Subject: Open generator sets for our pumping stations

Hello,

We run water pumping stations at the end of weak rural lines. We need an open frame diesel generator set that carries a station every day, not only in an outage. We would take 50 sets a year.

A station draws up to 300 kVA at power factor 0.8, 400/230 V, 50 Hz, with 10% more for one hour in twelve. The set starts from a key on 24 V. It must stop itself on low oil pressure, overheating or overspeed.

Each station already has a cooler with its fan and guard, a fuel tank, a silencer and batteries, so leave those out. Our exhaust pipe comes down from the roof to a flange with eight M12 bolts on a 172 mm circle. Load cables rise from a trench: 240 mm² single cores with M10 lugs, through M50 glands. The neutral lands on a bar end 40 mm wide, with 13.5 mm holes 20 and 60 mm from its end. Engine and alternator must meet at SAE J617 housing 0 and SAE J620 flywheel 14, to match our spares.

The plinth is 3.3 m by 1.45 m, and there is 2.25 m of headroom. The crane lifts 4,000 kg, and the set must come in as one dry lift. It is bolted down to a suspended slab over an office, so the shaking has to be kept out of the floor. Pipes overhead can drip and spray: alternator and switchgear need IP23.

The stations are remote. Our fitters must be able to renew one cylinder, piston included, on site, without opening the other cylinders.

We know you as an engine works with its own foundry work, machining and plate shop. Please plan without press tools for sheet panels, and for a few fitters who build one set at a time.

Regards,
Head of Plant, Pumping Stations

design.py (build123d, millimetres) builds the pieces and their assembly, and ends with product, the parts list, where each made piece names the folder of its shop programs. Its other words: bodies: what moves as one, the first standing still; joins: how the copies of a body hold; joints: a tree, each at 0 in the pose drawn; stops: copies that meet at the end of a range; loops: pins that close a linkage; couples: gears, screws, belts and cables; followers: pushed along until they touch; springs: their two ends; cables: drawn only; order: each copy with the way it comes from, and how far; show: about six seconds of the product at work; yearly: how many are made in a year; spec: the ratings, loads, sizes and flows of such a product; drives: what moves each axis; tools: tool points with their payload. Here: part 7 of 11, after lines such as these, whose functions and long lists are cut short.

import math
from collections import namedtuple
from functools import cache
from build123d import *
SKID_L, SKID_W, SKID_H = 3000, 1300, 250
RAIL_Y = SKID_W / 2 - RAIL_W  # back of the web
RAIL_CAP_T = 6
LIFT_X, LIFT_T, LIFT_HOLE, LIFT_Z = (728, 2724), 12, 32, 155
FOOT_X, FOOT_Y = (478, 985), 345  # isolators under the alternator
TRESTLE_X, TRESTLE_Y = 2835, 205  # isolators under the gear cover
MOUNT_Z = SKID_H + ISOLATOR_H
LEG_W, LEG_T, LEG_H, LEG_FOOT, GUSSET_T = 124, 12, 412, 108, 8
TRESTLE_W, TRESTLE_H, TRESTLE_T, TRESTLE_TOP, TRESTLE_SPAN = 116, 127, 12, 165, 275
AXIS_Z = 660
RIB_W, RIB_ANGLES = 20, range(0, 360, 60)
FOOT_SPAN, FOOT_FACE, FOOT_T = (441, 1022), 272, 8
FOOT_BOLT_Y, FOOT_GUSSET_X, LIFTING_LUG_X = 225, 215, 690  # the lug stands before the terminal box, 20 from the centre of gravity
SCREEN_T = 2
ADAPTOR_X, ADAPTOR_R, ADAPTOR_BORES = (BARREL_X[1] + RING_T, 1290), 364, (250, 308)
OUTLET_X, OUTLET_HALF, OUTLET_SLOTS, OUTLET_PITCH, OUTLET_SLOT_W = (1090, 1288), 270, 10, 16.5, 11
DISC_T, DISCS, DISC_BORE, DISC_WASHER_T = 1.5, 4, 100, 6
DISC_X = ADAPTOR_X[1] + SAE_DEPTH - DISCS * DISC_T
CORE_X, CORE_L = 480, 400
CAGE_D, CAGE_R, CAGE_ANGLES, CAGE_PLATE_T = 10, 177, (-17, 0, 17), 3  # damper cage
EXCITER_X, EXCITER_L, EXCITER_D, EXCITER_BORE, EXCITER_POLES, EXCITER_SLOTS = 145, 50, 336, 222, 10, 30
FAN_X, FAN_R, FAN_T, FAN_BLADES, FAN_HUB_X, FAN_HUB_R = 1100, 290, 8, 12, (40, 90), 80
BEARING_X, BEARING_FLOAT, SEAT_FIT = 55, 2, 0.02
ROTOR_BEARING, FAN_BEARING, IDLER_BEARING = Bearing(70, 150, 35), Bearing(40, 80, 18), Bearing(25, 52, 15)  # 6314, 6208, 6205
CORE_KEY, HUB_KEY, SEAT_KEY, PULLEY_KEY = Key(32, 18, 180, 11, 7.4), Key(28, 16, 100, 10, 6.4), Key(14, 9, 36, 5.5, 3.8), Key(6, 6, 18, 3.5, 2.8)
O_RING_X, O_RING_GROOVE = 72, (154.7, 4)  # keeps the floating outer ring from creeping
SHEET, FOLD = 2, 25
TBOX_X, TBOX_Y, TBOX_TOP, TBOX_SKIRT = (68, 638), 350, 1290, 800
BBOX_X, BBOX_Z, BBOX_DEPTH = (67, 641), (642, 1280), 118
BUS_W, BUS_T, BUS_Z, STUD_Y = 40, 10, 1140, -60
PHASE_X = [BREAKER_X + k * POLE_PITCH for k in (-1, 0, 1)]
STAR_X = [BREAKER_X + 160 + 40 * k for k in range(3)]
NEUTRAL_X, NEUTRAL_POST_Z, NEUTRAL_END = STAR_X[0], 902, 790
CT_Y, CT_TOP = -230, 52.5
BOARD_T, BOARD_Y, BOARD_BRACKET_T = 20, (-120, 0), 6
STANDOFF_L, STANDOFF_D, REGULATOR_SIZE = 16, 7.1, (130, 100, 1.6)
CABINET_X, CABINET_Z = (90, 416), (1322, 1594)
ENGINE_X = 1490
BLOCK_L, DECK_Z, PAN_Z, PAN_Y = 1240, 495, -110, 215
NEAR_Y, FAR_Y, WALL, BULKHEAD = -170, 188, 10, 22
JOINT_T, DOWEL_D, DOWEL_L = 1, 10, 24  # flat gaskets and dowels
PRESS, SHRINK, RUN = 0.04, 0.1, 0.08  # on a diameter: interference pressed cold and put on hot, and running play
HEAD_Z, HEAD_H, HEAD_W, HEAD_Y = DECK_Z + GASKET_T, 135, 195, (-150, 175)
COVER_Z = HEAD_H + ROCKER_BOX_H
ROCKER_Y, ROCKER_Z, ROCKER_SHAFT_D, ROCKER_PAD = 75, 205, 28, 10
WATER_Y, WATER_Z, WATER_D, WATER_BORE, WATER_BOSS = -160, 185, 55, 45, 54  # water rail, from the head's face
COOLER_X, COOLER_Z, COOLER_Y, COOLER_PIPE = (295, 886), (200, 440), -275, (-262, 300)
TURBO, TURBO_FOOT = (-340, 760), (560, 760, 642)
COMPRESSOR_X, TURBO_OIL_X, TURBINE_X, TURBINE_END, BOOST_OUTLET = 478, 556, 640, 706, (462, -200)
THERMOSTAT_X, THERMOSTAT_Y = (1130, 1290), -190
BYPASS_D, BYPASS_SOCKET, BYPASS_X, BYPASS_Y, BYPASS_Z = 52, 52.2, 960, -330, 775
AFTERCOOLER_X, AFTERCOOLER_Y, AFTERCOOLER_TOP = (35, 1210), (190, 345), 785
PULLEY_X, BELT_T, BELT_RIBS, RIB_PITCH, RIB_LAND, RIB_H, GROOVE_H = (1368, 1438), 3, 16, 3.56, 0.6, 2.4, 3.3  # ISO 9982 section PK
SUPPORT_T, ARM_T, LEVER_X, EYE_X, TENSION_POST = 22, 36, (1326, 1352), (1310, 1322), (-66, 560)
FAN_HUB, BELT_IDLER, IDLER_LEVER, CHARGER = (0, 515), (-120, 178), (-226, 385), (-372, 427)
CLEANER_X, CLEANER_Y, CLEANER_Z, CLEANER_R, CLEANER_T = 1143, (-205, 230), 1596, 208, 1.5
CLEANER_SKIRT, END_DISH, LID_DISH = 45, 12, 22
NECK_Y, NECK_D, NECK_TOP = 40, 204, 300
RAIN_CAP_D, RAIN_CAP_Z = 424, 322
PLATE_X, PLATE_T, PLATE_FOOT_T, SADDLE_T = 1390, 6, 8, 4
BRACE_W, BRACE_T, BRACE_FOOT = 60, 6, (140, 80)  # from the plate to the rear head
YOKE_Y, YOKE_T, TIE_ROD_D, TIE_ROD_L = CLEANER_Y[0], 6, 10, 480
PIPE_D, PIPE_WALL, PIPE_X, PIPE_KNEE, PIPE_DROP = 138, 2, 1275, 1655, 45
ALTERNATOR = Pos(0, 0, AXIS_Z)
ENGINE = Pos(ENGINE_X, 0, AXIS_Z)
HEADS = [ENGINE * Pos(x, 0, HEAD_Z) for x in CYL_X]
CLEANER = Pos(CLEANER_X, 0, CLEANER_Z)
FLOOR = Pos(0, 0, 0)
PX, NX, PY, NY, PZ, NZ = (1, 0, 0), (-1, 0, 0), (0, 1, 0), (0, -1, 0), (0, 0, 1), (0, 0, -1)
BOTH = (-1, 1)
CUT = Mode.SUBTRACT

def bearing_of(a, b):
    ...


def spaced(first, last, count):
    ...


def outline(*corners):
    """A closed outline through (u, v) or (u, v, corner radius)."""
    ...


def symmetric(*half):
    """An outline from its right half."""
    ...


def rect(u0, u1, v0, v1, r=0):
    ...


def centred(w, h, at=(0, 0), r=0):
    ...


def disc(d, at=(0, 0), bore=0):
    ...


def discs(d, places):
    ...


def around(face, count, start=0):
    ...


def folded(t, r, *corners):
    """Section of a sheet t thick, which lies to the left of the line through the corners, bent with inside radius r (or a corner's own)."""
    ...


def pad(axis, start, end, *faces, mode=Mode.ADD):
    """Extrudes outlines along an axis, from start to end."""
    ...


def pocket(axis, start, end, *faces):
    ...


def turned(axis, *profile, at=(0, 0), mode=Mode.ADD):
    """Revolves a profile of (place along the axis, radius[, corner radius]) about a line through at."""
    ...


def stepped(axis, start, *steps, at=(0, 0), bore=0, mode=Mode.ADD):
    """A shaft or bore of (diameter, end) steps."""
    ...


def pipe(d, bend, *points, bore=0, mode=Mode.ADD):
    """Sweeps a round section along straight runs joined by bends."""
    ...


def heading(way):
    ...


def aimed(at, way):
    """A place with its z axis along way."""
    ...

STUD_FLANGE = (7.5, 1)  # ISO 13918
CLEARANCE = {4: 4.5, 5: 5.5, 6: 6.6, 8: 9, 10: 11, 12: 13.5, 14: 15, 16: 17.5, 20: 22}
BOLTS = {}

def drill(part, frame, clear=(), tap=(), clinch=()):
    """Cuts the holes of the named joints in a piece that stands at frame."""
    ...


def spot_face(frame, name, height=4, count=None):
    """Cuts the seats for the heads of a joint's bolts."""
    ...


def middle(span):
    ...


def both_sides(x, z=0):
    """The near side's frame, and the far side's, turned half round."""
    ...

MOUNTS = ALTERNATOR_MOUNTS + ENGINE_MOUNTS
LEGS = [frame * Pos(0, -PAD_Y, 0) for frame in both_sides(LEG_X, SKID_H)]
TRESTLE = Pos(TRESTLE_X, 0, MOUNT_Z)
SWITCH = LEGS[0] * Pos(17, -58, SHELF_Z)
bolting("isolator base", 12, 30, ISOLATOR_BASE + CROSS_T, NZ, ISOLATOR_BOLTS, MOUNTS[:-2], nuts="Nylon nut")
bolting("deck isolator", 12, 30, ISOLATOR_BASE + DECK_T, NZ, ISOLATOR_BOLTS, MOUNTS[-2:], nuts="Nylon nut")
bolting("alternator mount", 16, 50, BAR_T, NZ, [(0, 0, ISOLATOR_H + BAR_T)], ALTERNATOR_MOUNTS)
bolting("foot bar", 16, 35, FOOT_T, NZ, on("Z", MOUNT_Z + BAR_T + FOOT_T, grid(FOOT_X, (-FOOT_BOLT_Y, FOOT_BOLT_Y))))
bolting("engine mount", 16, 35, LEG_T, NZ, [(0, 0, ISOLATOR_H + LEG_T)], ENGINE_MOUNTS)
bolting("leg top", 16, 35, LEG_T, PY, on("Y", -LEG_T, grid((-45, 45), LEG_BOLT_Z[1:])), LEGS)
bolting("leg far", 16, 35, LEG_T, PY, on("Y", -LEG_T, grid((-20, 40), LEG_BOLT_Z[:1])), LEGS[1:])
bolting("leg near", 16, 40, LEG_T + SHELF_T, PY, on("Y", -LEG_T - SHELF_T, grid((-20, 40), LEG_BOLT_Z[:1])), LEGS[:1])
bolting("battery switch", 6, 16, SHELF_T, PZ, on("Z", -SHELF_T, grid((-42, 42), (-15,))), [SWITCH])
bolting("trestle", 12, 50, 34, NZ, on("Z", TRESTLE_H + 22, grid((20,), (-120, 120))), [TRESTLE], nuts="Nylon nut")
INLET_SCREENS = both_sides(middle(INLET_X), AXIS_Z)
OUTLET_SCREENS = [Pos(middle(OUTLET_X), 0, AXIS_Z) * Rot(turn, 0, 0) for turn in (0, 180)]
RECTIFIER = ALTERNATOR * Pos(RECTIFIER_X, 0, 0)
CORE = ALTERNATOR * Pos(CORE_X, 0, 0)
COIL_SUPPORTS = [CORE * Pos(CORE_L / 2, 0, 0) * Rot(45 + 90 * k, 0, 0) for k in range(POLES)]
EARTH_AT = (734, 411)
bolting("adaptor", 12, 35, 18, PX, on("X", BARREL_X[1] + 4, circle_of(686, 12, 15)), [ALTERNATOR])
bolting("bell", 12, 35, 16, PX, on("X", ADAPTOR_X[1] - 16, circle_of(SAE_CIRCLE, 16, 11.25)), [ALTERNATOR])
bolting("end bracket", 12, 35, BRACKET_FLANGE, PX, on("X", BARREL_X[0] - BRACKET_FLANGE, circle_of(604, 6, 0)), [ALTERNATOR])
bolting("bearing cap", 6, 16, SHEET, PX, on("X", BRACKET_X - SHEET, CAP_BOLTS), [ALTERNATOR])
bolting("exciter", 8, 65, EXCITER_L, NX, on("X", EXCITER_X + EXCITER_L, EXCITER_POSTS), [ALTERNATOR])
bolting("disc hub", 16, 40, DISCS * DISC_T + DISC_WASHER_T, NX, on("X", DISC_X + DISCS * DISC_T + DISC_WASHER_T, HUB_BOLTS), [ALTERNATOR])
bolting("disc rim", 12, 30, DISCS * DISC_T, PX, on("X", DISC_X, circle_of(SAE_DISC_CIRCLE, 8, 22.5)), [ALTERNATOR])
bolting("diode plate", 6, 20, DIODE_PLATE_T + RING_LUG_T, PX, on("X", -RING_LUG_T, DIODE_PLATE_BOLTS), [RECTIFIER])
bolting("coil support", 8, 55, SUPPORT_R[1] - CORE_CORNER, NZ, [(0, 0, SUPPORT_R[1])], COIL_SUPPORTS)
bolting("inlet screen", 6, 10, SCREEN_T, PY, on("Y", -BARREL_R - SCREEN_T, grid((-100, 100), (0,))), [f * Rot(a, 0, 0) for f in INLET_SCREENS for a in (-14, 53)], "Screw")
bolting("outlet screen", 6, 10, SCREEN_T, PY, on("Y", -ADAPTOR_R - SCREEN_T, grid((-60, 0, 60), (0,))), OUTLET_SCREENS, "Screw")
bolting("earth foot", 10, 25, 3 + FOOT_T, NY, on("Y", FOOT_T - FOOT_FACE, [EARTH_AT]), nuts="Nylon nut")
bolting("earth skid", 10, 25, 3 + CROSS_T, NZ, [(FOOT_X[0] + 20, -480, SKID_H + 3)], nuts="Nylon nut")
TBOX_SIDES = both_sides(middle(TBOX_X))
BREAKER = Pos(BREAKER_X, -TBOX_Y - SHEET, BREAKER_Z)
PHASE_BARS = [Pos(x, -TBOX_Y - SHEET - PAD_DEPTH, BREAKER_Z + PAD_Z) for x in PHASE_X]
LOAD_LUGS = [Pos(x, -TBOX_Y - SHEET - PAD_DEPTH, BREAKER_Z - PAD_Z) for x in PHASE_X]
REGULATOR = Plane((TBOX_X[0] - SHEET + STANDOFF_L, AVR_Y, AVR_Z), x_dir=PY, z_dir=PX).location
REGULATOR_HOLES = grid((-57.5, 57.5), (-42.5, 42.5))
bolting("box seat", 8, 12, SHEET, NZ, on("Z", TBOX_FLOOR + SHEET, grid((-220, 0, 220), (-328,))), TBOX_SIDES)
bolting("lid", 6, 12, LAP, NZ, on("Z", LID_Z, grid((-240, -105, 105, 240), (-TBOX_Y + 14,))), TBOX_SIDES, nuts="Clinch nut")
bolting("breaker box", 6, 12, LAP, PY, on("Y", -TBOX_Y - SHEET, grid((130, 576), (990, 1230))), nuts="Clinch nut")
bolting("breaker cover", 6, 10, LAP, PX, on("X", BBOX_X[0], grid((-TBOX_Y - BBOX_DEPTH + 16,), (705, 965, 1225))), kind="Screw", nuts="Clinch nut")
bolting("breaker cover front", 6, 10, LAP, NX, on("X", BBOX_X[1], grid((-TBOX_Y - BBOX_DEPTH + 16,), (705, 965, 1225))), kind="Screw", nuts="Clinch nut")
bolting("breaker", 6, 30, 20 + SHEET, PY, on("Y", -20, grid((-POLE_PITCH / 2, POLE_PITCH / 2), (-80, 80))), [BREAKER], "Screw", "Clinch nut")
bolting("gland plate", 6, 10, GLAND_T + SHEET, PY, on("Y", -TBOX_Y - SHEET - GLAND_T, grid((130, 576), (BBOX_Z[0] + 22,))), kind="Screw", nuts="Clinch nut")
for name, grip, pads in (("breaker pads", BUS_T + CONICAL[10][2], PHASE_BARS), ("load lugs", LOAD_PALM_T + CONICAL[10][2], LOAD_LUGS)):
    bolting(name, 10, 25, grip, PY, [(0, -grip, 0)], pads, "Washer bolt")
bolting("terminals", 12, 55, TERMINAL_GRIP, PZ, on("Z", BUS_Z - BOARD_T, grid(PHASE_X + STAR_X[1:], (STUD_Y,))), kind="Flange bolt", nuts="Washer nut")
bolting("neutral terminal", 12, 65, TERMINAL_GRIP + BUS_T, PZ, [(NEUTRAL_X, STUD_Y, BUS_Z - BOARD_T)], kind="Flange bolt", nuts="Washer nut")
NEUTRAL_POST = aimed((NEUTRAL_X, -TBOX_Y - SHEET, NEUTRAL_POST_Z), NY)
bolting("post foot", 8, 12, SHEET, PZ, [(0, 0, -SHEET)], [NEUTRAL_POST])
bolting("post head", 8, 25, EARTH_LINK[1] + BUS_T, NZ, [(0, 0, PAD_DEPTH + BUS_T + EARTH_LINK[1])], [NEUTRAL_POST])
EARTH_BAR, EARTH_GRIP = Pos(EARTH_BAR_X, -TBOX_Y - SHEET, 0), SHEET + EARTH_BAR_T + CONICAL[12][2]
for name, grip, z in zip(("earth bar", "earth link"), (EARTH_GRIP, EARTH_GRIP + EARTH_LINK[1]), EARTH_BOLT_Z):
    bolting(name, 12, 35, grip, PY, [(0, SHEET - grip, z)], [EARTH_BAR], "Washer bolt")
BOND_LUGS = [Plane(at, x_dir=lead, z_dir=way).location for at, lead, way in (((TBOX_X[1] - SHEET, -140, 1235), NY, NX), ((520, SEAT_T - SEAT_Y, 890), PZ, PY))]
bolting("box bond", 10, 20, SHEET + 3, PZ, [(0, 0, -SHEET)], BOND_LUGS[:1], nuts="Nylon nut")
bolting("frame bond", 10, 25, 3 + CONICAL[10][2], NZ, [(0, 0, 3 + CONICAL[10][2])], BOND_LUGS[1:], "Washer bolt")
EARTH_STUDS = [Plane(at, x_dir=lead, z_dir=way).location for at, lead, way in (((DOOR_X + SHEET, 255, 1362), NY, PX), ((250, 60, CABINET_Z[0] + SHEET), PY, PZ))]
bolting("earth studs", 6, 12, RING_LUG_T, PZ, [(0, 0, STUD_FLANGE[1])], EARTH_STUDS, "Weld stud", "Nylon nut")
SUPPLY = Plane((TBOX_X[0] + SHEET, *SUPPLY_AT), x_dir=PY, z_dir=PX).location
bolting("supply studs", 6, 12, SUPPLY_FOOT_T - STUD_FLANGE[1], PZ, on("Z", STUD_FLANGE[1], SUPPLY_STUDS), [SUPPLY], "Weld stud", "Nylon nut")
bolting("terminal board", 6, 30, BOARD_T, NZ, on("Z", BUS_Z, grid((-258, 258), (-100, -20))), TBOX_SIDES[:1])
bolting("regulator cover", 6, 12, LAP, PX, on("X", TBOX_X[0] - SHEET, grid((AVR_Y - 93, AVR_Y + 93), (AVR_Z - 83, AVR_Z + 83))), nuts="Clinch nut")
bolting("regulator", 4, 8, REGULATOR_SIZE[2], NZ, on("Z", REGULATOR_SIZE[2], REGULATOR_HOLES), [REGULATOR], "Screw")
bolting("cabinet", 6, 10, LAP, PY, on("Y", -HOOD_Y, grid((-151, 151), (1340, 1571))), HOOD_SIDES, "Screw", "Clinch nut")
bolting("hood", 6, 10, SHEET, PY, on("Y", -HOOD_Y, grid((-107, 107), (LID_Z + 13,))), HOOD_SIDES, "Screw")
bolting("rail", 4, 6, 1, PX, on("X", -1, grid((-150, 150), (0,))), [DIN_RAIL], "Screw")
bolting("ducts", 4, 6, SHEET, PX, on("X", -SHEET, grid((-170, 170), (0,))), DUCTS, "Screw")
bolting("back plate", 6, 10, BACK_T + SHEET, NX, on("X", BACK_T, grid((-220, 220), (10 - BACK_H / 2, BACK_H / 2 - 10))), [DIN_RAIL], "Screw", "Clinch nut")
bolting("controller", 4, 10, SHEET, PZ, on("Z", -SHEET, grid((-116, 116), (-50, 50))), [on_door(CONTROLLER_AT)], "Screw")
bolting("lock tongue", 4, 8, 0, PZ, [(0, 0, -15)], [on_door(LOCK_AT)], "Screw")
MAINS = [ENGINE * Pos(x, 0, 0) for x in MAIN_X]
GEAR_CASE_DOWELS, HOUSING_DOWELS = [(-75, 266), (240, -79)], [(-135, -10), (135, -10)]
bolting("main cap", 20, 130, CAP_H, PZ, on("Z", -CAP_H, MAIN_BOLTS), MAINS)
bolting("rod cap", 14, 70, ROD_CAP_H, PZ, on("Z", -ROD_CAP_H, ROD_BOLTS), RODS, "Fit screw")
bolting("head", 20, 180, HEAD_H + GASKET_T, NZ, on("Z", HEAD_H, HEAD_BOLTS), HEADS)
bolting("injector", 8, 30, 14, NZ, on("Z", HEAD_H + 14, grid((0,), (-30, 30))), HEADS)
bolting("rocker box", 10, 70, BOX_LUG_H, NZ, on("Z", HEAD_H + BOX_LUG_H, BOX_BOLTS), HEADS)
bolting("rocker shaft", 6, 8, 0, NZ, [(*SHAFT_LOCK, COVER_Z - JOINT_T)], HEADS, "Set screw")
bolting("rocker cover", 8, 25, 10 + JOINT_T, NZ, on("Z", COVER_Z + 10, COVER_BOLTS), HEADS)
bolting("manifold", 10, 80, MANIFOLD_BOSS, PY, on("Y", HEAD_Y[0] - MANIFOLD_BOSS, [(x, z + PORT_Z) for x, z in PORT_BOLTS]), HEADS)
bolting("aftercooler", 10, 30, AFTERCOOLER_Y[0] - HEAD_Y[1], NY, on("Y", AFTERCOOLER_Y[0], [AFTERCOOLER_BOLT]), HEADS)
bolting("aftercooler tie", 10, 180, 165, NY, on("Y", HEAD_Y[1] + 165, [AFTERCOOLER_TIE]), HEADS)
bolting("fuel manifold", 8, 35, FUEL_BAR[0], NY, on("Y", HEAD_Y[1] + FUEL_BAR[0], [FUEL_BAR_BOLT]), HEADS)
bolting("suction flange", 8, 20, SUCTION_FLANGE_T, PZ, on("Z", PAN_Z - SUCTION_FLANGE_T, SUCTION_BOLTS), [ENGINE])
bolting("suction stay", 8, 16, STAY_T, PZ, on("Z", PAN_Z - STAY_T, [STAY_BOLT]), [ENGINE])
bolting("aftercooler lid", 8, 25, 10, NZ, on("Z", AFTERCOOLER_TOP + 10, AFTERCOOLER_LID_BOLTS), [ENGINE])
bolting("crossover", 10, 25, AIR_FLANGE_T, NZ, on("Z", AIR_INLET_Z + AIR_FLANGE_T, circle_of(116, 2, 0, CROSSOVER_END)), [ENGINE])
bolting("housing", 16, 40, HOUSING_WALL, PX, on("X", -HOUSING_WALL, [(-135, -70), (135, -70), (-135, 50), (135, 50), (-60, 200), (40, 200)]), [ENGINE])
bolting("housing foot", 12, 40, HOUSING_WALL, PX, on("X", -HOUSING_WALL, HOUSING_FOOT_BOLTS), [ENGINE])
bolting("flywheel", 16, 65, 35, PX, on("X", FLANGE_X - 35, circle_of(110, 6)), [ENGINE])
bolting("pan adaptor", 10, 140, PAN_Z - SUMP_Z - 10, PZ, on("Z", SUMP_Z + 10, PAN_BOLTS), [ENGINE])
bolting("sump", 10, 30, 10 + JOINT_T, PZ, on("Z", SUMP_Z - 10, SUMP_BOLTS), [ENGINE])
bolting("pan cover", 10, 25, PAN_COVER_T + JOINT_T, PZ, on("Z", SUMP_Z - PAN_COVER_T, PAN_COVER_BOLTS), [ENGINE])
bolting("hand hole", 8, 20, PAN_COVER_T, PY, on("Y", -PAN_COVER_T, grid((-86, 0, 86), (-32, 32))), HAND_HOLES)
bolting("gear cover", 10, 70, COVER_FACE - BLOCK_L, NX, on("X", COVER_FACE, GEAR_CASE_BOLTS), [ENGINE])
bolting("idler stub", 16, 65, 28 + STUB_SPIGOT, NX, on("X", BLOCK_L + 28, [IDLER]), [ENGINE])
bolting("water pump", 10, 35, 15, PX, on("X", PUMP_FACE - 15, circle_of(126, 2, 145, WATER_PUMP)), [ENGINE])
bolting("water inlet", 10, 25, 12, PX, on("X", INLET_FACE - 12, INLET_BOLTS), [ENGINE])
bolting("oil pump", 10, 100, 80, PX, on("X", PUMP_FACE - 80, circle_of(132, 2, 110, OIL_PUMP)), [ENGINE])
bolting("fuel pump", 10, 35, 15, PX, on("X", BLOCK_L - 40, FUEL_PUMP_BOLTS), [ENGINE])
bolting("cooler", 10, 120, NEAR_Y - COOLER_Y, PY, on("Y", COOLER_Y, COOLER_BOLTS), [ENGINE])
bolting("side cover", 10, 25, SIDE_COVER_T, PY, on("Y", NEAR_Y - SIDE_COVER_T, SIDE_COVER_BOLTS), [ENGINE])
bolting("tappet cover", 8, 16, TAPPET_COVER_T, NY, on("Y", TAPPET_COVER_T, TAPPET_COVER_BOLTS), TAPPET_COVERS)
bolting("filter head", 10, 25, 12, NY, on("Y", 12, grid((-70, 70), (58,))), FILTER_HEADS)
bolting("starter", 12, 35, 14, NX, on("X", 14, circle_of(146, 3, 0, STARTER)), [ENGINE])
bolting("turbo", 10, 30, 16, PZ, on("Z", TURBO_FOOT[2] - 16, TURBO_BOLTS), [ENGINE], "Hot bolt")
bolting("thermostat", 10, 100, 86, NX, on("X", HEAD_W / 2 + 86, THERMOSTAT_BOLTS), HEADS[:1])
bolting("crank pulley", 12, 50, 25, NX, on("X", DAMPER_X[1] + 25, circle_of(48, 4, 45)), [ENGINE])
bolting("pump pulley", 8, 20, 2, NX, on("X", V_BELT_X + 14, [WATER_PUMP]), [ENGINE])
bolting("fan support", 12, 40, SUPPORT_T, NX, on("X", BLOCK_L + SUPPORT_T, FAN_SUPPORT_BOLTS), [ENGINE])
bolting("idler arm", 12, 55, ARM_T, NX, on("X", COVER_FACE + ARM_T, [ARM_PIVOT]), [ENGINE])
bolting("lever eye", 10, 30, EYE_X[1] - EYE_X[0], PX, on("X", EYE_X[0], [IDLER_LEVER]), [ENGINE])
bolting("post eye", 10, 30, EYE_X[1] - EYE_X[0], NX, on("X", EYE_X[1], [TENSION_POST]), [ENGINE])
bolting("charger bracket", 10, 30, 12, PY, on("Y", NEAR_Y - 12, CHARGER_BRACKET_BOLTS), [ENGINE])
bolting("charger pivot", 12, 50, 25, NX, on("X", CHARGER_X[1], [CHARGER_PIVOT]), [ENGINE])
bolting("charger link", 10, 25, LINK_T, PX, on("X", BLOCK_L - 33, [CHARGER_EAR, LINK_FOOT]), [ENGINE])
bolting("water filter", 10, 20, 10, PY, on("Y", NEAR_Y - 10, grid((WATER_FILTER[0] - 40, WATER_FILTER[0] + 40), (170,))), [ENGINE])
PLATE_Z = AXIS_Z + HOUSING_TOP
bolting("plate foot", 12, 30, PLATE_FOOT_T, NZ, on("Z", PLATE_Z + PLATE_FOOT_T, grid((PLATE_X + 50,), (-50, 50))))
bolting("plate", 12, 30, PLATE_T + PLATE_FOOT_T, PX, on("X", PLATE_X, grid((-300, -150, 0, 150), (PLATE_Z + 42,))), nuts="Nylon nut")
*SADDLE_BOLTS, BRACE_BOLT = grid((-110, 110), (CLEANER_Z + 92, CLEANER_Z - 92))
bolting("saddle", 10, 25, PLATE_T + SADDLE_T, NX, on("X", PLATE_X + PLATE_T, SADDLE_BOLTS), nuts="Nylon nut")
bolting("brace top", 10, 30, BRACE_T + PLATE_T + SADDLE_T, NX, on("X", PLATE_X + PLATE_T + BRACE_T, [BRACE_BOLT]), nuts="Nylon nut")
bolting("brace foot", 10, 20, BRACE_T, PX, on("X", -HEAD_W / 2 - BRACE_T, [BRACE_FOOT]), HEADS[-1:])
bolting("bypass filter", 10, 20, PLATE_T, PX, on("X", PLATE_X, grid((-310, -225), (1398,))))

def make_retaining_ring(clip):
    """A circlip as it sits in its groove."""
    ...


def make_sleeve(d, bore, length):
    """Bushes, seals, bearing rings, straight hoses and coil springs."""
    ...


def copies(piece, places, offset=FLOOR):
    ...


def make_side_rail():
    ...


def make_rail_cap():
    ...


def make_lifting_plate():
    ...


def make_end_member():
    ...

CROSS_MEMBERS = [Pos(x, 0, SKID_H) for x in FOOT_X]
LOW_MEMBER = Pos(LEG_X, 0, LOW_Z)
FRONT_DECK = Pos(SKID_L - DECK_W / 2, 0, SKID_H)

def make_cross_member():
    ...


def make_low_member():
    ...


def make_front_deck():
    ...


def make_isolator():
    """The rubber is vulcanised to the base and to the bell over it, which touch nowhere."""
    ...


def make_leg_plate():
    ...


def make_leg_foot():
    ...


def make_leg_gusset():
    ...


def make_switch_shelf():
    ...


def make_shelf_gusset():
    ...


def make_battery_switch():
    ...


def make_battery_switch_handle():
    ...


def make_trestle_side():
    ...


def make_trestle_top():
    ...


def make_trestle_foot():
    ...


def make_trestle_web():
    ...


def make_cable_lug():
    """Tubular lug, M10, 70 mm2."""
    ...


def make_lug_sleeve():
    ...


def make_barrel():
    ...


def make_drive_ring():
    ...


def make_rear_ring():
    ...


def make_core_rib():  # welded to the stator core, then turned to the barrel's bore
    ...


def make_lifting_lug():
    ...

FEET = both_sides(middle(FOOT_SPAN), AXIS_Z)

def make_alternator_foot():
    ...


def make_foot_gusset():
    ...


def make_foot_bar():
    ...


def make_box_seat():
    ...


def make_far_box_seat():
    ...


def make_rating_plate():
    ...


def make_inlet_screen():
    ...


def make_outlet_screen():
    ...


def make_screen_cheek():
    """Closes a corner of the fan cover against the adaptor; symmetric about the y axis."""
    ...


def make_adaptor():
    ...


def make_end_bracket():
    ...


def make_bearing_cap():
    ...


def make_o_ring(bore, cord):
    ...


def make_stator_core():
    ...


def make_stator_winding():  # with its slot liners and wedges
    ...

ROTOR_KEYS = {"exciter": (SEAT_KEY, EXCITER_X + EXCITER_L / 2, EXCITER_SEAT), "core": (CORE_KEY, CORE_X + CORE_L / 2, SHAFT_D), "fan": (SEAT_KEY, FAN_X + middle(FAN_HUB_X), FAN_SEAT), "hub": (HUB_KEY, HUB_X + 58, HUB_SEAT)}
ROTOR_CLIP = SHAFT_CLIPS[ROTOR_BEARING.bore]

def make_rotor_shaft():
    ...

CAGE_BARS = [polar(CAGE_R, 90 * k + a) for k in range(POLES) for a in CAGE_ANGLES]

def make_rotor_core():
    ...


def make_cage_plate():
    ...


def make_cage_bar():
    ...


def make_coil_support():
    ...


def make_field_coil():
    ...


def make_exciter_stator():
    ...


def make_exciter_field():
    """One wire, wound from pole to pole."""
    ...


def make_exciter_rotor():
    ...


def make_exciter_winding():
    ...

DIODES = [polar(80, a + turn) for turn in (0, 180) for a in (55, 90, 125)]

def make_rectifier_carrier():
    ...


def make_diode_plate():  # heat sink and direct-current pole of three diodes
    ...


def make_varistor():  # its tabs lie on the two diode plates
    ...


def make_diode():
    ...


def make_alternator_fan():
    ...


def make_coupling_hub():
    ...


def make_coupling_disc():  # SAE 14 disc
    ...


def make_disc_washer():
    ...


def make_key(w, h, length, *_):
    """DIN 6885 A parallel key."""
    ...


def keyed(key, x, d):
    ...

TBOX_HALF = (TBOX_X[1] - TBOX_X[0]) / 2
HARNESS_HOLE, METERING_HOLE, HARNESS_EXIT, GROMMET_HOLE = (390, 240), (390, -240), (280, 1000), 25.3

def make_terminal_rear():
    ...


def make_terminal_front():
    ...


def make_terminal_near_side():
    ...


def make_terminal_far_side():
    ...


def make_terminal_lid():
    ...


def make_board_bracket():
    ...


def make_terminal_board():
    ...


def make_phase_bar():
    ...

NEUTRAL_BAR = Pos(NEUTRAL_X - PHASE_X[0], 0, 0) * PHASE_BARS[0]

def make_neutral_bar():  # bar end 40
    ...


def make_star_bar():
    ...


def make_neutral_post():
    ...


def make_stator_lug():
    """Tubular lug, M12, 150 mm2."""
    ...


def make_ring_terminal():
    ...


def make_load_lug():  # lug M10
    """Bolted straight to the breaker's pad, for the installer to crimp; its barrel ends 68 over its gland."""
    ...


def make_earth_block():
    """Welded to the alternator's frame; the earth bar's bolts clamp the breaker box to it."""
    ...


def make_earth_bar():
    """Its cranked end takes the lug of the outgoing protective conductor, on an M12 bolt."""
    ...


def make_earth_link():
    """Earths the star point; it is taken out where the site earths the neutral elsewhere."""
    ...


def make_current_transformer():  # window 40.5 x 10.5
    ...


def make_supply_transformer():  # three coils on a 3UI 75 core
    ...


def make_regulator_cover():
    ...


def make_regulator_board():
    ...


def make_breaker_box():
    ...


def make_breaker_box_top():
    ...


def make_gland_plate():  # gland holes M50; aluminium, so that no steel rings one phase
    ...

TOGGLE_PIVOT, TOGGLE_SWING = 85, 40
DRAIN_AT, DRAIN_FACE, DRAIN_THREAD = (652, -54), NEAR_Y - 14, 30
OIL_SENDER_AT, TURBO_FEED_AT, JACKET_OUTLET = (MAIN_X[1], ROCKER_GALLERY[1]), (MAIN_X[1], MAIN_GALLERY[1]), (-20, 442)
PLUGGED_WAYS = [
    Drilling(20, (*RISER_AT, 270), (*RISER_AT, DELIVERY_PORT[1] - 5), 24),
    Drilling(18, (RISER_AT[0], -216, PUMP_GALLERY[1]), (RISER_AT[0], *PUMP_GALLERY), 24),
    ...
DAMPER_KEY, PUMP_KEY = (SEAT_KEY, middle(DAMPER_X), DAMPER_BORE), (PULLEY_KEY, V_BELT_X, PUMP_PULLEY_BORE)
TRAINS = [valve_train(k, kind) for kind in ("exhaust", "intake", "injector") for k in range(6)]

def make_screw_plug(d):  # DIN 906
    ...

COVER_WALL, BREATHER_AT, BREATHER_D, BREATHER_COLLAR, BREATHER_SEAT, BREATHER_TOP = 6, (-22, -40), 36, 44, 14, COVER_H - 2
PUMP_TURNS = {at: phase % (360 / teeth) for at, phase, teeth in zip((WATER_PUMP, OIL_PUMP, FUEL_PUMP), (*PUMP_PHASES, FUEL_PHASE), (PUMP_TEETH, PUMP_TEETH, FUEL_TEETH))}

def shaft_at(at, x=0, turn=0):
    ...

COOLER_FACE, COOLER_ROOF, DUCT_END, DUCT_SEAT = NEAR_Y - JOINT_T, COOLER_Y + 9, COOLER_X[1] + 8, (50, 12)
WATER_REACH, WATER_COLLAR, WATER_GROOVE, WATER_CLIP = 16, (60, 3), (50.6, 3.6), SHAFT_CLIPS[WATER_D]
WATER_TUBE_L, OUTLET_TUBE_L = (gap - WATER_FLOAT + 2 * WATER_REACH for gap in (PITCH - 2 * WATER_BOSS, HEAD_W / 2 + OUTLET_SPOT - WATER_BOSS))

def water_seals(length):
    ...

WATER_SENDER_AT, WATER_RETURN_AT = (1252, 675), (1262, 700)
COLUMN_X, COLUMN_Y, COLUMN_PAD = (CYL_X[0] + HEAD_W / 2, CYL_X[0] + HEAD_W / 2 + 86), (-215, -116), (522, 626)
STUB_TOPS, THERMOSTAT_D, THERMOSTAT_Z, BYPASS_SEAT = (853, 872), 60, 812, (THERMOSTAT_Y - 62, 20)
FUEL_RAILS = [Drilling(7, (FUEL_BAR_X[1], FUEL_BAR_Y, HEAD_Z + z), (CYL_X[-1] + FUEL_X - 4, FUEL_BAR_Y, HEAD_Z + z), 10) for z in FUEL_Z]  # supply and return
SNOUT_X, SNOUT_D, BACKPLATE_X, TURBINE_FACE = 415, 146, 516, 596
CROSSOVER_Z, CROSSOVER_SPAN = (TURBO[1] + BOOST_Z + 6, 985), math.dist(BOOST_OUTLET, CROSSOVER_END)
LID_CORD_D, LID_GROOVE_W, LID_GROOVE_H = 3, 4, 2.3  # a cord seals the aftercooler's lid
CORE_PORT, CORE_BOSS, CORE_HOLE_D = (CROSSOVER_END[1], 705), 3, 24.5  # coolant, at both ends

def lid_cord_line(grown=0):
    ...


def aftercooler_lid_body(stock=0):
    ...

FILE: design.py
def make_aftercooler_lid():
    with BuildPart() as part:
        aftercooler_lid_body()
        pocket("Z", AFTERCOOLER_TOP, AFTERCOOLER_TOP + LID_GROOVE_H, lid_cord_line(LID_GROOVE_W / 2) - lid_cord_line(-LID_GROOVE_W / 2))
        spot_face(ENGINE, "aftercooler lid")
        drill(part, ENGINE, ["aftercooler lid"], ["crossover"])
    return part.part


def make_cleaner_plate():
    with BuildPart() as part:
        pad("X", 0, PLATE_T, outline((190, 3), (350, 325, 20), (350, 385, 20), (180, 505, 20), (180, 676, 15), (-180, 676, 15), (-180, 505, 20), (-350, 385, 20), (-350, 12, 8), (-340, 3)))
        pocket("X", 0, PLATE_T, disc(22, (-8, 302)), *discs(14, [(-8, 265), (90, 265), (90, 302)]), *discs(10, [(-130, 283), (220, 230), (290, 230), (200, 332), (-110, 148), (200, 140)]))
        drill(part, Pos(PLATE_X, 0, PLATE_Z), ["plate", "saddle", "brace top", "bypass filter"])
    return part.part


def make_plate_foot():
    with BuildPart() as part:
        pad("Y", -80, 80, folded(PLATE_FOOT_T, 10, (PLATE_T, 65), (PLATE_T, 0), (72, 0)))
        pad("X", PLATE_T, PLATE_T + PLATE_FOOT_T, rect(-330, 180, 23, 65, 5))
        drill(part, Pos(PLATE_X, 0, PLATE_Z), ["plate", "plate foot"])
    return part.part


def make_cleaner_brace():
    plate, top, (head, _, foot) = PLATE_X + PLATE_T, BRACE_BOLT[1], BOLTS["brace foot"].heads[0].position
    y = middle((BRACE_BOLT[0], BRACE_FOOT[0]))
    with BuildPart() as part:
        pad("Y", y - BRACE_W / 2, y + BRACE_W / 2, folded(BRACE_T, 2 * BRACE_T, (plate, top + 18), (plate, top - 22), (head, foot + 22), (head, foot - 18)))
        drill(part, FLOOR, ["brace top", "brace foot"])
    return part.part


def make_cleaner_saddle():
    back = PLATE_X - CLEANER_X
    with BuildPart() as part:
        pad("Z", -112, 112, folded(SADDLE_T, SADDLE_T, (150, -150), (back, -150), (back, 150), (150, 150)))
        pocket("Y", -160, 160, disc(2 * CLEANER_R))
        drill(part, CLEANER, ["saddle", "brace top"])
    return part.part


def rolled(tube):
    """The sheet that is rolled to a trimmed tube's bore: its edges stand square."""
    bore = min(tube.faces().sort_by(SortBy.AREA)[-2:], key=lambda face: face.bounding_box().size.X)
    with BuildPart() as part:
        thicken(bore, -CLEANER_T)
    return part.part


def make_cleaner_drum():
    with BuildPart() as tube:
        pad("Y", *CLEANER_Y, disc(2 * CLEANER_R, bore=2 * (CLEANER_R - CLEANER_T)))
        pocket("Z", 0, CLEANER_R, disc(NECK_D - 2 * CLEANER_T - 4, (0, NECK_Y)))
    return rolled(tube.part)


OUTLET_D, OUTLET_END, LID_PLAY, CLEANER_END_T = 186, CLEANER_Y[0] - 30, 0.5, 2


def spun(t, *corners):
    """A spun end of the drum, through (radius, y)."""
    revolve(folded(t, 2 * CLEANER_T, *corners), Axis.Y)


def make_cleaner_end():
    y, r = CLEANER_Y[0], CLEANER_R
    with BuildPart() as part:
        spun(CLEANER_END_T, (r, y + CLEANER_SKIRT), (r, y - 3), (r - 28, y - 3), (r - 31, y - END_DISH), (OUTLET_D / 2, y - END_DISH))
    return part.part


def make_cleaner_outlet():
    return make_sleeve(OUTLET_D, OUTLET_D - 2 * CLEANER_T, 50)


def make_air_element():
    length = END_DISH + CLEANER_Y[1] - CLEANER_Y[0] + LID_DISH
    with BuildPart() as part:
        pad("Z", 0, length, disc(320, bore=CLEARANCE[10]))
        pocket("Z", 0, length - 12, disc(OUTLET_D + 1))
    return part.part


def make_cleaner_yoke():  # spans the outlet and takes the tie rod
    with BuildPart() as part:
        pad("Y", YOKE_Y, YOKE_Y + YOKE_T, centred(30, OUTLET_D))
        pad("Y", YOKE_Y, YOKE_Y + YOKE_T, disc(OUTLET_D - 2 * CLEANER_T, bore=TIE_ROD_D + 0.2), mode=Mode.INTERSECT)
    return part.part


def make_tie_rod():
    with BuildPart() as part:
        pad("Z", -TIE_ROD_L, 0, disc(TIE_ROD_D))
    return part.part


def make_wing_nut():
    with BuildPart() as part:
        turned("Z", (0, 0), (0, 10), (13, 8), (13, 0))
        pad("Y", -2, 2, symmetric((7, 3), (25, 17, 4), (25, 26, 7), (14, 26, 3), (7, 12)))
        pocket("Z", 0, 26, disc(10))
    return part.part


def make_cleaner_lid():
    y, r = CLEANER_Y[1], CLEANER_R + LID_PLAY
    with BuildPart() as part:
        spun(CLEANER_T, (CLEARANCE[10] / 2, y + LID_DISH), (r - 30, y + LID_DISH), (r - 22, y + 3), (r, y + 3), (r, y - CLEANER_SKIRT))
    return part.part


def make_cleaner_neck():
    with BuildPart() as tube:
        pad("Z", 150, NECK_TOP, disc(NECK_D, bore=NECK_D - 2 * CLEANER_T))
        pocket("Y", -NECK_D, NECK_D, disc(2 * CLEANER_R))
    return rolled(tube.part)


def make_rain_cap():
    r, neck = RAIN_CAP_D / 2, NECK_D / 2
    with BuildPart() as part:
        turned("Z", (-8, r), (34, r, 5), (38, r - 12), (66, r - 14, 14), (94, 60, 300), (94, 0), (92, 0), (92, 60, 300), (64, r - 16, 12), (36, r - 14), (32, r - 2, 3), (-8, r - 2))
        pad("Z", -58, 10, disc(NECK_D + 4, bore=NECK_D - RUN))
        pocket("Z", -58, -24, *around(rect(neck - 1, neck + 3, -1, 1), 4, 45))  # slits, which let the clip squeeze the collar
        pad("Z", 5, 86, *around(rect(neck + 0.5, neck + 1.5, -7, 7), 6, 30))
    return part.part


ELBOW_SIDE, INTAKE_REACH, INTAKE_RIBS, INTAKE_RIB_W, INTAKE_RIB_H = TURBO[0] - OUTLET_END, 128, (23, 46, 69), 7, 6

def intake_section(t, grow=0):
    """A section of the reducing elbow, t degrees round its bend."""
    a = math.radians(t)
    plane = Plane((INTAKE_REACH * (1 - math.cos(a)), OUTLET_END + ELBOW_SIDE * math.sin(a), 0), x_dir=PZ, z_dir=(math.sin(a), -math.cos(a), 0))
    return plane, OUTLET_D / 2 + 7 - 20 * t / 90 + grow


def make_intake_elbow():
    cuff = PIPE_X - CLEANER_X
    with BuildPart() as part:
        add(Solid.make_loft([Wire.make_circle(r, plane) for plane, r in (intake_section(t) for t in range(0, 91, 15))]))
        for plane, r in (intake_section(t, 1.5) for t in INTAKE_RIBS):  # hoops, which die away in the crook
            add(Solid.make_cylinder(r, INTAKE_RIB_W, Plane(plane.location * Pos(0, INTAKE_RIB_H - 1.5, -INTAKE_RIB_W / 2))))
        crest, root = ([plane.from_local_coords((0, r)) for plane, r in (intake_section(t, grow) for t in spaced(0, INTAKE_RIBS[-1], 5))] for grow in (INTAKE_RIB_H - 1, -3))
        spine = Wire([Edge.make_spline(crest), Edge.make_spline(root), *(Edge.make_line(crest[k], root[k]) for k in (0, -1))])
        pad("Z", -INTAKE_RIB_W / 2, INTAKE_RIB_W / 2, Face(spine))  # rib along the outside of the bend
        stepped("Y", OUTLET_END - 1, (OUTLET_D + 18, OUTLET_END + 14))
        turned("X", (INTAKE_REACH - 2, 0), (INTAKE_REACH - 2, PIPE_D / 2 + 14, 1), (cuff + 16, PIPE_D / 2 + 7), (cuff + 40, PIPE_D / 2 + 7), (cuff + 40, 0), at=(TURBO[0], 0))
        add(Solid.make_loft([Wire.make_circle(r, plane) for plane, r in (intake_section(t, -10) for t in range(0, 91, 15))]), mode=CUT)
        stepped("Y", OUTLET_END - 0.5, (OUTLET_D, OUTLET_END + 14), mode=CUT)
        stepped("X", INTAKE_REACH - 5, (PIPE_D, cuff + 40), at=(TURBO[0], 0), mode=CUT)
    return part.part


PIPE_FALL = CLEANER_Z - AXIS_Z - TURBO[1]
KNEE = Pos(PIPE_KNEE, TURBO[0], CLEANER_Z)
DOWNHILL = Vector(math.cos(math.radians(PIPE_DROP)), 0, -math.sin(math.radians(PIPE_DROP)))
PIPE_LEG, HOSE_LAP = 195, 35
INDICATOR_AT = (-18, -PIPE_D / 2 - 22, -10)


def mitred(start, way, length, keep):
    with BuildPart() as part:
        pipe(PIPE_D, 0, start, start + way * length, bore=PIPE_D - 2 * PIPE_WALL)
        split(bisect_by=Plane((0, 0, 0), z_dir=DOWNHILL + Vector(PX)), keep=keep)
        if keep == Keep.BOTTOM:
            pocket("Y", -PIPE_D, 0, disc(20, (INDICATOR_AT[0], 0)))
    return part.part


def make_intake_pipe():
    return mitred(Vector(PIPE_X - PIPE_KNEE, 0, 0), Vector(PX), PIPE_KNEE - PIPE_X + 50, Keep.BOTTOM)


def make_intake_leg():
    return mitred(DOWNHILL * -50, DOWNHILL, PIPE_LEG + 50, Keep.TOP)


def make_restriction_indicator():
    with BuildPart() as part:
        turned("Z", (-12, 0), (-12, 14), (40, 14), (40, 17), (50, 17), (50, 14), (76, 14, 4), (76, 0))
        pad("Y", 0, 27, disc(10, (0, 10)))
        pad("Y", 0, 15, disc(18, (0, 10)))
    return part.part


def make_indicator_boss():
    return make_sleeve(20, 10, 13)


def make_turbo_hose():
    corner = DOWNHILL * (PIPE_FALL / -DOWNHILL.Z)
    snout = ENGINE_X + SNOUT_X - PIPE_KNEE
    with BuildPart() as part:
        pipe(PIPE_D + 14, 130, DOWNHILL * (PIPE_LEG - HOSE_LAP), corner, (snout - 4, 0, corner.Z), bore=PIPE_D)
        turned("X", (snout - 12, PIPE_D / 2 + 1), (snout - 12, PIPE_D / 2 + 6), (snout, SNOUT_D / 2 + 7), (snout + 28, SNOUT_D / 2 + 7), (snout + 28, SNOUT_D / 2), (snout, SNOUT_D / 2), (snout, PIPE_D / 2 + 1), at=(0, corner.Z))
    return part.part


# ================================================================ places
def along(way, *at, frame=ENGINE):
    return frame * aimed(at, way)


RAILS = [frame * Pos(0, -RAIL_Y, 0) for frame in both_sides(SKID_L / 2)]
RAIL_CAPS = [rail * Pos(s * (SKID_L - RAIL_CAP_T) / 2, 0, 0) for rail in RAILS for s in BOTH]
LIFTING_PLATES = [frame * Pos(0, -RAIL_Y, 0) for x in LIFT_X for frame in both_sides(x)]
CORNER = math.degrees(math.atan(OUTLET_HALF / ADAPTOR_R))
CHEEKS = [ALTERNATOR * Pos(x, 0, 0) * Rot(turn + s * CORNER, 0, 0) for turn in (180, 0) for x in (OUTLET_X[0], OUTLET_X[1] - SCREEN_T) for s in BOTH]
EXCITER = ALTERNATOR * Pos(EXCITER_X, 0, 0)
TOGGLE = BREAKER * Pos(0, -TOGGLE_PIVOT, 0)
SWITCH_HANDLE = SWITCH * Pos(-9, 0, 144)
UPSIDE_DOWN = Rot(180, 0, 0)
PLAIN_MAINS = MAINS[:3] + MAINS[4:]
ROCKERS = [ENGINE * Pos(t.x, ROCKER_Y, HEAD_Z + ROCKER_Z) * Rot(t.swing, 0, 0) for t in TRAINS]
PUMP_SHAFTS = [shaft_at(at, 0, turn) for at, turn in PUMP_TURNS.items()]
FAN_BEARINGS, IDLER_BEARINGS = ([along(PX, middle(PULLEY_X) - k * size.width, *at) for k in (1, 0)] for size, at in ((FAN_BEARING, FAN_HUB), (IDLER_BEARING, BELT_IDLER)))
TURNBUCKLE_EYES = [shaft_at(a, middle(EYE_X), bearing_of(a, b) - 90) for a, b in ((IDLER_LEVER, TENSION_POST), (TENSION_POST, IDLER_LEVER))]
TURNBUCKLE = TURNBUCKLE_EYES[0] * Pos(0, 0, math.dist(IDLER_LEVER, TENSION_POST) / 2)
TERMINAL_X = PHASE_X + STAR_X
STATOR_LUGS = [Pos(x, STUD_Y, BUS_Z + BUS_T * (1 + (x == NEUTRAL_X))) * Rot(0, 0, 90) for x in TERMINAL_X]
TRANSFORMERS = [Pos(x, CT_Y, BUS_Z + BUS_T / 2) for x in PHASE_X]
RING_TERMINALS = [stud * Pos(0, 0, STUD_FLANGE[1]) for stud in EARTH_STUDS]
GROMMETS = [Pos(*at, z) for z in (TBOX_TOP, CABINET_Z[0]) for at in (HARNESS_HOLE, METERING_HOLE)] + [along(PX, TBOX_X[1] - SHEET, *HARNESS_EXIT, frame=FLOOR)]
BOOST_HOSE = ENGINE * Pos(*BOOST_OUTLET, CROSSOVER_Z[0] - 3)
TRANSFER_TUBE = along(PX, DUCT_END - DUCT_SEAT[1], *COOLER_PIPE)
BYPASS_HOSE = ENGINE * Pos(BYPASS_X, BYPASS_Y, 260)
WATER_BOSSES = [along(PX, 0, WATER_Y, WATER_Z, frame=head) for head in HEADS]
OUTLET_TUBE, *WATER_TUBES = [boss * Pos(0, 0, WATER_BOSS - WATER_REACH) for boss in WATER_BOSSES]
WATER_SEALS = [tube * Pos(0, 0, z) for tubes, length in ((WATER_TUBES, WATER_TUBE_L), ([OUTLET_TUBE], OUTLET_TUBE_L)) for tube in tubes for z in water_seals(length)]
VENTED_HEADS, PLAIN_HEADS = HEADS[::4], HEADS[1:4] + HEADS[5:]
BREATHERS = [head * Pos(*BREATHER_AT, COVER_Z + BREATHER_TOP) for head in VENTED_HEADS]
DRAIN_ELBOW = ENGINE * Plane((DRAIN_AT[0], DRAIN_FACE, DRAIN_AT[1]), x_dir=PZ, z_dir=NY).location
LID_CLAMPS = [CLEANER * Pos(0, y, 0) * Rot(-90, 0, 0) for y in (CLEANER_Y[1] - 10, CLEANER_Y[0] + 10)]
EARTH_LUGS = [Plane((EARTH_AT[0], -FOOT_FACE, EARTH_AT[1]), x_dir=(-1, 0, -3), z_dir=NY).location, Pos(FOOT_X[0] + 20, -480, SKID_H) * Rot(0, 0, 20)]
BATTERY_LUGS = [Plane(at, x_dir=way, z_dir=NY).location for at, way in (((2828, -415, 818), (-2, 0, 1)), ((1750, -435, 485), (-5, 0, 2)), ((2440, -395, 728), (-1, 0, -1)))]
THERMOSTATS = [ENGINE * Pos(x, THERMOSTAT_Y, THERMOSTAT_Z) for x in THERMOSTAT_X]
WATER_FITTINGS = [along(NX, 0, *JACKET_OUTLET), along(NX, AFTERCOOLER_X[0] - CORE_BOSS, *CORE_PORT), along(PX, AFTERCOOLER_X[1] + CORE_BOSS, *CORE_PORT), along(PY, WATER_RETURN_AT[0], COLUMN_Y[1], WATER_RETURN_AT[1])]
PIPE_FITTINGS = [*[along(PX, *rail.start) for rail in FUEL_RAILS], along(NY, TURBO_FEED_AT[0], NEAR_Y, TURBO_FEED_AT[1])]
DOWELS = [along(PX, x - DOWEL_L / 2, *at) for x, places in ((0, HOUSING_DOWELS), (BLOCK_L, GEAR_CASE_DOWELS)) for at in places]


def gallery_plugs(d):
    return copies(make_screw_plug(d), [along(-heading(way), *way.start) * Pos(0, 0, -0.5) for way in PLUGGED_WAYS if way.thread == d])


if __name__ == "__main__":
    assembly = Compound(children=[
        *copies(make_side_rail(), RAILS),  # Side rail
        *copies(make_rail_cap(), RAIL_CAPS),  # Rail cap
        *copies(make_lifting_plate(), LIFTING_PLATES),  # Lifting plate
        Pos(0, 0, SKID_H) * make_end_member(),  # End member-1
        *copies(make_cross_member(), CROSS_MEMBERS),  # Cross member
        LOW_MEMBER * make_low_member(),  # Low member-1
        FRONT_DECK * make_front_deck(),  # Front deck-1
        *copies(make_isolator(), MOUNTS),  # Isolator
        *copies(make_leg_plate(), LEGS),  # Leg plate
        *copies(make_leg_foot(), LEGS),  # Leg foot
        *copies(make_leg_gusset(), [leg * Pos(s * (LEG_W - GUSSET_T) / 2, 0, 0) for leg in LEGS for s in BOTH]),  # Leg gusset
        *copies(make_trestle_side(), [TRESTLE * Pos(s * (TRESTLE_W - GUSSET_T) / 2, 0, 0) for s in BOTH]),  # Trestle side
        TRESTLE * make_trestle_top(),  # Trestle top-1
        *copies(make_trestle_foot(), [TRESTLE * Pos(0, s * TRESTLE_Y, 0) for s in BOTH]),  # Trestle foot
        *copies(make_trestle_web(), [TRESTLE * Pos(0, s * (TRESTLE_TOP - 12), 0) for s in BOTH]),  # Trestle web
        LEGS[0] * make_switch_shelf(),  # Switch shelf-1
        LEGS[0] * make_shelf_gusset(),  # Shelf gusset-1
        SWITCH * make_battery_switch(),  # Battery switch-1
        SWITCH_HANDLE * make_battery_switch_handle(),  # Battery switch handle-1
        *copies(make_cable_lug(), EARTH_LUGS + BATTERY_LUGS + BOND_LUGS),  # Cable lug
        *copies(make_lug_sleeve(), EARTH_LUGS),  # Earth sleeve
        *copies(make_lug_sleeve(), BATTERY_LUGS[:2]),  # Red sleeve
        BATTERY_LUGS[2] * make_lug_sleeve(),  # Blue sleeve-1

        ALTERNATOR * make_barrel(),  # Barrel-1
        ALTERNATOR * make_drive_ring(),  # Drive end ring-1
        ALTERNATOR * make_rear_ring(),  # Rear ring-1
        *copies(make_core_rib(), [CORE * Rot(a, 0, 0) for a in RIB_ANGLES]),  # Core rib
        ALTERNATOR * Pos(LIFTING_LUG_X, 0, 0) * make_lifting_lug(),  # Lifting lug-1
        *copies(make_alternator_foot(), FEET),  # Alternator foot
        *copies(make_foot_gusset(), [foot * Pos(s * FOOT_GUSSET_X, 0, 0) for foot in FEET for s in BOTH]),  # Foot gusset
        *copies(make_foot_bar(), [Pos(x, 0, MOUNT_Z) for x in FOOT_X]),  # Foot bar
        ALTERNATOR * make_box_seat(),  # Near box seat-1
        ALTERNATOR * make_far_box_seat(),  # Far box seat-1
        EARTH_BAR * make_earth_block(),  # Earth block-1
        ALTERNATOR * make_rating_plate(),  # Rating plate-1
        *copies(make_inlet_screen(), INLET_SCREENS),  # Inlet screen
        *copies(make_outlet_screen(), OUTLET_SCREENS),  # Outlet screen
        *copies(make_screen_cheek(), CHEEKS),  # Screen cheek
        ALTERNATOR * make_adaptor(),  # Adaptor-1
        ALTERNATOR * make_end_bracket(),  # End bracket-1
        ALTERNATOR * make_bearing_cap(),  # Bearing cap-1
        CORE * make_stator_core(),  # Stator core-1
        CORE * make_stator_winding(),  # Stator winding-1
        ALTERNATOR * make_rotor_shaft(),  # Rotor shaft-1
        CORE * make_rotor_core(),  # Rotor core-1
        ALTERNATOR * keyed(*ROTOR_KEYS["core"]) * make_key(*CORE_KEY),  # Core key-1
        *copies(make_key(*SEAT_KEY), [ALTERNATOR * keyed(*ROTOR_KEYS["exciter"]), ALTERNATOR * keyed(*ROTOR_KEYS["fan"]), ENGINE * keyed(*DAMPER_KEY)]),  # Seat key
        *copies(make_cage_plate(), [CORE * Pos(x, 0, 0) for x in (-CAGE_PLATE_T, CORE_L)]),  # Cage plate
        *copies(make_cage_bar(), [CORE * Pos(0, *at) for at in CAGE_BARS]),  # Cage bar
        *copies(make_coil_support(), COIL_SUPPORTS),  # Coil support
        *copies(make_field_coil(), [CORE * Pos(CORE_L / 2, 0, 0) * Rot(90 * k, 0, 0) for k in range(4)]),  # Field coil
        EXCITER * make_exciter_stator(),  # Exciter stator-1
        EXCITER * Pos(EXCITER_L / 2, 0, 0) * make_exciter_field(),  # Exciter field winding-1
        EXCITER * make_exciter_rotor(),  # Exciter rotor-1
        EXCITER * make_exciter_winding(),  # Exciter winding-1
        RECTIFIER * make_rectifier_carrier(),  # Rectifier carrier-1
        *copies(make_diode_plate(), [RECTIFIER, RECTIFIER * UPSIDE_DOWN]),  # Diode plate
        *copies(make_diode(), [along(NX, 0, *at, frame=RECTIFIER) for at in DIODES[:3]]),  # Forward diode
        *copies(make_diode(), [along(NX, 0, *at, frame=RECTIFIER) for at in DIODES[3:]]),  # Reverse diode
        *copies(make_varistor(), [RECTIFIER, RECTIFIER * UPSIDE_DOWN]),  # Varistor
        ALTERNATOR * Pos(FAN_X, 0, 0) * make_alternator_fan(),  # Alternator fan-1
        ALTERNATOR * make_coupling_hub(),  # Coupling hub-1
        ALTERNATOR * keyed(*ROTOR_KEYS["hub"]) * make_key(*HUB_KEY),  # Hub key-1
        *copies(make_coupling_disc(), [ALTERNATOR * Pos(DISC_X + k * DISC_T, 0, 0) for k in range(DISCS)]),  # Coupling disc
        ALTERNATOR * Pos(DISC_X + DISCS * DISC_T, 0, 0) * make_disc_washer(),  # Disc washer-1
        along(PX, BEARING_X, 0, 0, frame=ALTERNATOR) * make_sleeve(95.6, ROTOR_BEARING.bore, ROTOR_BEARING.width),  # Rotor bearing inner-1
        along(PX, BEARING_X, 0, 0, frame=ALTERNATOR) * make_sleeve(ROTOR_BEARING.d, 96.2, ROTOR_BEARING.width),  # Rotor bearing outer-1
        along(NX, BEARING_X, 0, 0, frame=ALTERNATOR) * make_retaining_ring(ROTOR_CLIP),  # Rotor circlip-1
        along(PX, O_RING_X, 0, 0, frame=ALTERNATOR) * make_o_ring(149, 3),  # Bearing O ring-1

        FLOOR * make_terminal_rear(),  # Terminal box rear-1
        FLOOR * make_terminal_front(),  # Terminal box front-1
        TBOX_SIDES[0] * make_terminal_near_side(),  # Terminal box near side-1
        TBOX_SIDES[1] * make_terminal_far_side(),  # Terminal box far side-1
        TBOX_SIDES[0] * make_terminal_lid(),  # Terminal box lid-1
        *copies(make_board_bracket(), [Pos(0, STUD_Y, BUS_Z - BOARD_T) * side for side in TBOX_SIDES], Pos(SHEET - TBOX_HALF, 0, 0)),  # Board bracket
        TBOX_SIDES[0] * make_terminal_board(),  # Terminal board-1
        *copies(make_phase_bar(), PHASE_BARS),  # Phase bar
        NEUTRAL_BAR * make_neutral_bar(),  # Neutral bar-1
        FLOOR * make_star_bar(),  # Star bar-1
        NEUTRAL_POST * make_neutral_post(),  # Neutral post-1
        *copies(make_stator_lug(), STATOR_LUGS),  # Stator lug
        *copies(make_ring_terminal(), RING_TERMINALS),  # Earth terminal
        *copies(make_load_lug(), LOAD_LUGS),  # Load lug
        EARTH_BAR * make_earth_bar(),  # Earth bar-1
        EARTH_BAR * make_earth_link(),  # Earth link-1
        *copies(make_current_transformer(), TRANSFORMERS),  # Current transformer
        SUPPLY * make_supply_transformer(),  # Supply transformer-1
        FLOOR * make_regulator_cover(),  # Regulator cover-1
        REGULATOR * make_regulator_board(),  # Regulator board-1
        *copies(make_sleeve(STANDOFF_D, 4, STANDOFF_L), [REGULATOR * Pos(*at, -STANDOFF_L) for at in REGULATOR_HOLES]),  # Standoff
        FLOOR * make_breaker_box(),  # Breaker box-1
        Pos(0, 0, BBOX_Z[1] - SHEET) * make_breaker_box_top(),  # Breaker box top-1
        Pos(0, 0, BBOX_Z[0]) * make_gland_plate(),  # Gland plate-1
